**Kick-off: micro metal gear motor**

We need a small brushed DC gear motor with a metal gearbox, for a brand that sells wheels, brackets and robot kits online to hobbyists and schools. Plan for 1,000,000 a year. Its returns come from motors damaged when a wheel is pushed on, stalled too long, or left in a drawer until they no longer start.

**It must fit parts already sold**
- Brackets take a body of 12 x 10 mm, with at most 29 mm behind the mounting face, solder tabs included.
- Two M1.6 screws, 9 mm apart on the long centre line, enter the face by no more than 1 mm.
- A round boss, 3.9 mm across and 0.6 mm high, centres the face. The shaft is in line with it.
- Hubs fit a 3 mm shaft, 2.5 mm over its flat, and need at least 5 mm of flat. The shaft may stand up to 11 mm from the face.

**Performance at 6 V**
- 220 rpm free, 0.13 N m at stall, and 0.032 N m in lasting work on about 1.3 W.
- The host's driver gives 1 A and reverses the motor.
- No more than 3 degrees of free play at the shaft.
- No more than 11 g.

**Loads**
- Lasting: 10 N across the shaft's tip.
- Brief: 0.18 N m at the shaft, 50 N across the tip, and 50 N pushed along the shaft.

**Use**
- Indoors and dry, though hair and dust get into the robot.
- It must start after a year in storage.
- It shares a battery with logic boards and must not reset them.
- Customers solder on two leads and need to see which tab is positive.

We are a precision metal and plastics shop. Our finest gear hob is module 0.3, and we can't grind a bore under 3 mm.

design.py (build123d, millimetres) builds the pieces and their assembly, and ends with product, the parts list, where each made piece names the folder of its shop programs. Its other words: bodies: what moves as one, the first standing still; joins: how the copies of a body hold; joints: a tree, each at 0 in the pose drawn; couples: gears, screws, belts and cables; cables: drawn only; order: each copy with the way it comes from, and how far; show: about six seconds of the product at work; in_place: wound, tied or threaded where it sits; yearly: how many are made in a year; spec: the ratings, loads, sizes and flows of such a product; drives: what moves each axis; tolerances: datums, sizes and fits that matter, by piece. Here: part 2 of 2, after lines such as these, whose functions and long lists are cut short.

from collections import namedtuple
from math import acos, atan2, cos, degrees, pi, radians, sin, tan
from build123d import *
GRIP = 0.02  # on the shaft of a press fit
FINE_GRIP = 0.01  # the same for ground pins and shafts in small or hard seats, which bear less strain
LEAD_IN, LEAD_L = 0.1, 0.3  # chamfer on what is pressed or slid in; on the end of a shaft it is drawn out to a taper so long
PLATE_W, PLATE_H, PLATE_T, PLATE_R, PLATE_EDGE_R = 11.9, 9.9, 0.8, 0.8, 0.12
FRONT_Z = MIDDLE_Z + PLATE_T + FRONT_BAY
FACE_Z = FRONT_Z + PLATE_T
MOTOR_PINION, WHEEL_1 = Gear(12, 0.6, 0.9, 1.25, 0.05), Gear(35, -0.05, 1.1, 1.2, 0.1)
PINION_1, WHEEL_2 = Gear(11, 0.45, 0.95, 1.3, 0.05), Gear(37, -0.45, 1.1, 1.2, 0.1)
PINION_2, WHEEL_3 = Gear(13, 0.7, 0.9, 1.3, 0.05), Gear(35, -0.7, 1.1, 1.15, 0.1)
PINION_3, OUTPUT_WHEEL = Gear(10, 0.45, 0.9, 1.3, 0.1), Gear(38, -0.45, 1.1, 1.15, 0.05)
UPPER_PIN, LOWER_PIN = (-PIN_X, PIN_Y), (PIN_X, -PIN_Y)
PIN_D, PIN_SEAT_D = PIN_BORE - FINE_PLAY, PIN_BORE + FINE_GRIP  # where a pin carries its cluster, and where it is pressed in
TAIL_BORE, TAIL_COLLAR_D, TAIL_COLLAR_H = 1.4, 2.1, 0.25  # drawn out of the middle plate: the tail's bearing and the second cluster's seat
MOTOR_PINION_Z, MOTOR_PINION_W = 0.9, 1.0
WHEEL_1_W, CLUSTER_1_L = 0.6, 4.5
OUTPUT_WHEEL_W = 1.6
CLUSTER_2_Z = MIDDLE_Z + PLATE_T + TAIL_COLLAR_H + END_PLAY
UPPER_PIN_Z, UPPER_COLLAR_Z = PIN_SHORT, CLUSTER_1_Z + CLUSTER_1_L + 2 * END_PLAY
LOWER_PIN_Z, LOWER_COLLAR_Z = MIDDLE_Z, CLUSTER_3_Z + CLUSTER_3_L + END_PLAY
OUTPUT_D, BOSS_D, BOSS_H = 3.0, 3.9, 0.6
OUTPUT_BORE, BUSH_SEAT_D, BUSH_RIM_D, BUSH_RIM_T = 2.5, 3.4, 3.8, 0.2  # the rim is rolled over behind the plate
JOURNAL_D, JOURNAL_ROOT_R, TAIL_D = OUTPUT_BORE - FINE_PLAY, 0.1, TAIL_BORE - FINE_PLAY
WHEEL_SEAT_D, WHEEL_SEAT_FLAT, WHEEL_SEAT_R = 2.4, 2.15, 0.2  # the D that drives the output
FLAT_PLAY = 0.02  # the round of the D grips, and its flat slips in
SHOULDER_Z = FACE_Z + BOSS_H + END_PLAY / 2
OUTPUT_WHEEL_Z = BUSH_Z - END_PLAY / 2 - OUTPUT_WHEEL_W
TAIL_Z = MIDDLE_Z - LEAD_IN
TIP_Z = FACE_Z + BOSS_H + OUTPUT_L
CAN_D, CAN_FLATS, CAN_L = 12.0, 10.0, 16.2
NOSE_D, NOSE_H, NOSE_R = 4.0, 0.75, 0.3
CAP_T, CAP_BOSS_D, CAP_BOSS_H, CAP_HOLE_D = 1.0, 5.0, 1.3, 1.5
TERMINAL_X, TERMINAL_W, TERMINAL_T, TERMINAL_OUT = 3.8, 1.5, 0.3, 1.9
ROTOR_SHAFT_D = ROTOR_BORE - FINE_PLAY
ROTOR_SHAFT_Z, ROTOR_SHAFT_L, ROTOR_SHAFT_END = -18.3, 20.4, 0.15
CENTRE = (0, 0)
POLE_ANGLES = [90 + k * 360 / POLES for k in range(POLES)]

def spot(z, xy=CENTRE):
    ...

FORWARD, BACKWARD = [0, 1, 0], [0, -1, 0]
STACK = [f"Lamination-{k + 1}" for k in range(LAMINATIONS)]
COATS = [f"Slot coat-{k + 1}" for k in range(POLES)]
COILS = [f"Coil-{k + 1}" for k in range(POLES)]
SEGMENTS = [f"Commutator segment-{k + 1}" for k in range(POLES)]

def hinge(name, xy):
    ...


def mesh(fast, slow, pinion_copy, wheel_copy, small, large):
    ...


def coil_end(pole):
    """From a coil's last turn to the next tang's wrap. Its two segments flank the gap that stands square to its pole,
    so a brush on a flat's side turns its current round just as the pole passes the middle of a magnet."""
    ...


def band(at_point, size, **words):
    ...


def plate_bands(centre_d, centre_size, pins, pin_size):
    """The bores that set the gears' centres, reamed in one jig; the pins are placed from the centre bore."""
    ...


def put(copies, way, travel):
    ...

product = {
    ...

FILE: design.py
    "bodies": {
        "frame": ["Can-1"],
        "output": ["Output shaft-1", "Output wheel-1"],
        "third cluster": ["Third cluster gear-1"],
        "second cluster": ["Second cluster gear-1"],
        "first cluster": ["First cluster gear-1"],
        # The thrust washer lies loose on the shaft and is counted with it
        "rotor": ["Rotor shaft-1", *STACK, *COATS, "Core insulator-1", "Core insulator-2", *COILS, "Commutator hub-1", *SEGMENTS,
                  "Commutator ring-1", "Varistor-1", "Thrust washer-1", "Thrust cone-1", "Motor pinion-1"],
    },
    "joins": [
        ["Rotor bush-1", "Can-1", "press"],
        ["Rotor bush-2", "End cap-1", "press"],
        ["Can-1", "End cap-1", "stake"],
        *[[f"Magnet-{k}", "Can-1", "glue"] for k in (1, 2)],
        *[[f"Terminal-{k}", "End cap-1", "press"] for k in (1, 2)],
        *[[f"Terminal-{k}", f"Brush-{k}", "stake"] for k in (1, 2)],
        *[[copy, "Rotor shaft-1", "press"] for copy in (*STACK, "Core insulator-1", "Core insulator-2", "Commutator hub-1", "Thrust cone-1", "Motor pinion-1")],
        *[[copy, "Lamination-9", "glue"] for copy in COATS],  # each bonds to the whole stack
        *[[copy, "Core insulator-1", "tie"] for copy in COILS],  # each is wound round a spoke and both insulators, and binds them to it
        *[[coil, segment, "solder"] for coil, segment in zip(COILS, SEGMENTS)],  # with the end of the coil before it, in the same wrap
        ["Commutator ring-1", "Commutator hub-1", "press"],  # it bears on the three segments as well as on the hub's ribs
        ["Commutator ring-1", "Varistor-1", "glue"],  # a bead of epoxy keeps it from walking into the brushes
        *[["Varistor-1", copy, "solder"] for copy in SEGMENTS],
        *[[f"Post-{k}", "Rear plate-1", "stake"] for k in (1, 2)],
        ["Upper pin-1", "Front plate-1", "press"],
        ["Lower pin-1", "Front plate-1", "press"],
        ["Output bush-1", "Front plate-1", "press"],
        ["Output bush-1", "Front plate-1", "stake"],
        ["Output wheel-1", "Output shaft-1", "press"],
    ],
    # The second cluster turns loose on the output shaft's tail; its turn is counted from the frame
    "joints": [hinge("output", CENTRE), hinge("third cluster", LOWER_PIN), hinge("second cluster", CENTRE), hinge("first cluster", UPPER_PIN), hinge("rotor", CENTRE)],
    "couples": [
        mesh("third cluster", "output", "Third cluster gear-1", "Output wheel-1", PINION_3, OUTPUT_WHEEL),
        mesh("second cluster", "third cluster", "Second cluster gear-1", "Third cluster gear-1", PINION_2, WHEEL_3),
        mesh("first cluster", "second cluster", "First cluster gear-1", "Second cluster gear-1", PINION_1, WHEEL_2),
        mesh("rotor", "first cluster", "Motor pinion-1", "First cluster gear-1", MOTOR_PINION, WHEEL_1),
    ],
    # Medium 6 V winding: 220 rpm free, 0.14 N m at stall, 0.032 N m for lasting work
    "drives": [{"joint": "output", "by": ["Magnet-1", "Lamination-9"], "rated": 0.032, "peak": 0.14, "speed": 1320, "brake": False}],
    # Supply: one rail, 6 V from the host's H-bridge, 0.22 A at rated torque and 0.88 A at stall, soldered to the two terminals.
    # It passes terminal, brush and segment to the three coils, which these ends join in delta; the varistor lies across the tangs.
    # There is no brake, encoder or stop button: the bridge cuts or shorts the terminals.
    "cables": [coil_end(pole) for pole in POLE_ANGLES],
    "order": [
        # The die stacks the laminations and locks them to each other, so that the shaft is pressed in once, to the fixture's stop
        {"group": "stack", "steps": [{"put": STACK[:1]}, *[put(copy, FORWARD, 1) for copy in STACK[1:]]]},
        {"group": "commutator", "steps": [
            {"put": ["Commutator hub-1"]},
            *[put(copy, BACKWARD, 4) for copy in SEGMENTS],
            put("Commutator ring-1", BACKWARD, 4),
        ]},
        {"group": "rotor", "steps": [
            {"put": ["Rotor shaft-1"]},
            put("@stack", FORWARD, 15),
            {"put": COATS, "in_place": "poured"},
            put("Core insulator-1", FORWARD, 6),
            put("Core insulator-2", BACKWARD, 8),
            put("@commutator", BACKWARD, 7),
            *[{"put": [copy], "in_place": "wound"} for copy in COILS],
            put("Varistor-1", BACKWARD, 6),
            put("Thrust cone-1", BACKWARD, 4),
            put("Thrust washer-1", FORWARD, 5),
        ]},
        *[{"group": f"brush {k}", "steps": [{"put": [f"Terminal-{k}"]}, put(f"Brush-{k}", [side, 0, 0], 2)]} for k, side in ((1, 1), (2, -1))],
        {"group": "cap", "steps": [
            {"put": ["End cap-1"]},
            put("Rotor bush-2", FORWARD, 5),
            put("@brush 1", FORWARD, 6),
            put("@brush 2", FORWARD, 6),
        ]},
        {"group": "rear frame", "steps": [{"put": ["Rear plate-1"]}, put(["Post-1", "Post-2"], FORWARD, 3)]},
        {"group": "motor", "steps": [
            {"put": ["Can-1"]},
            put("Rotor bush-1", FORWARD, 3),  # the press closes its bore, which is then sized to 1 H7 with a burnishing pin
            put(["Magnet-1", "Magnet-2"], BACKWARD, 16),
            put("@rotor", BACKWARD, 20),
            put("@cap", BACKWARD, 6),  # the brushes ride up the cone on to the commutator, which has a film of contact grease
            put("Motor pinion-1", FORWARD, 3),
            put("@rear frame", FORWARD, 4),
            put(["Motor screw-1", "Motor screw-2"], FORWARD, 11),
        ]},
        # The gearbox is built face down, so that every gear drops over an axle that stands already
        {"put": ["Front plate-1"]},
        put("Output bush-1", FORWARD, 3),
        put("Output shaft-1", FORWARD, 8),
        put("Output wheel-1", BACKWARD, 6),
        put(["Upper pin-1", "Lower pin-1"], BACKWARD, 7),
        put("Third cluster gear-1", BACKWARD, 6),
        put("Second cluster gear-1", BACKWARD, 5),
        put(["Spacer sleeve-1", "Spacer sleeve-2"], BACKWARD, 6),
        put("Middle plate-1", BACKWARD, 6),
        put("First cluster gear-1", BACKWARD, 7),
        put("@motor", BACKWARD, 9),
        put(["Front screw-1", "Front screw-2"], FORWARD, 5),
    ],
    # The pins, the pinion and the output bush are tight by more than their two bands stray together
    "tolerances": {
        "Rear plate": plate_bands(NOSE_D, "H7", [UPPER_PIN], "H6"),
        "Middle plate": plate_bands(TAIL_BORE, "H6", [LOWER_PIN], "H6"),
        "Front plate": plate_bands(BUSH_SEAT_D, "JS7", [UPPER_PIN, LOWER_PIN], "JS6"),
        **{pin: {"features": [band((PIN_D / 2, 0, PLATE_T), "js5"), band((PIN_SEAT_D / 2, 0, FRONT_Z + LEAD_L - start), "js5")]}
           for pin, start in (("Upper pin", UPPER_PIN_Z), ("Lower pin", LOWER_PIN_Z))},
        "Rotor shaft": {"features": [band((ROTOR_SHAFT_D / 2, 0, ROTOR_SHAFT_L / 2), "js5")]},
        "Motor pinion": {"features": [band((0, 0, MOTOR_PINION_W / 2), "JS6")]},
        "Output bush": {"features": [band(((BUSH_SEAT_D + GRIP) / 2, 0, PLATE_T), "js6"), band((BOSS_D / 2, 0, BUSH_RIM_T + PLATE_T + BOSS_H / 2), "h8")]},
        "Output shaft": {"features": [band((0, d / 2, z - TAIL_Z), size) for d, z, size in (
            (TAIL_D, CLUSTER_2_Z, "js5"), (WHEEL_SEAT_D + FINE_GRIP, OUTPUT_WHEEL_Z + OUTPUT_WHEEL_W / 2, "js5"), (JOURNAL_D, FACE_Z, "js5"), (OUTPUT_D, SHOULDER_Z + 1, "h7"))]
            + [{"at": [0, WHEEL_SEAT_D / 2 - WHEEL_SEAT_FLAT + FLAT_PLAY, OUTPUT_WHEEL_Z + OUTPUT_WHEEL_W / 2 - TAIL_Z], "place": 0.005}]},
        # The clusters' bores are lapped after hardening, and each is tried with a plug gauge
        **{f"{nth} cluster gear": {"features": [band((0, 0, WHEEL_1_W / 2), "H7")]} for nth in ("First", "Second", "Third")},
        # Hardened wheels are gauged into classes of 0.006, and each class gets shafts ground to suit; the middle class is drawn
        "Output wheel": {"features": [band((0, WHEEL_SEAT_D / 2, OUTPUT_WHEEL_W / 2), "JS9")]},
    },
    "show": [{"move": {"output": 360}, "seconds": 3.5, "steady": True}, {"move": {"output": 0}, "seconds": 2.5, "steady": True}],
    # The loads are brief ones: a stall, a knock, a hub being pushed on. In lasting work the tip bears 10 N across
    "spec": {"grams": 10.8, "volts": 6, "watts": 1.3, "size": [CAN_D, TIP_Z + CAN_L + CAP_T + TERMINAL_OUT, CAN_FLATS], "rpm": 22000,
             "loads": [{"joint": "output", "newton_metres": 0.18}, {"on": "Output shaft-1", "newtons": 50, "way": [0, 0, -1], "at": spot(TIP_Z)},
                       {"on": "Output shaft-1", "newtons": 50, "way": BACKWARD, "at": spot(TIP_Z)}],
             "mates": [["Front plate-1", "M1.6"]]},
}
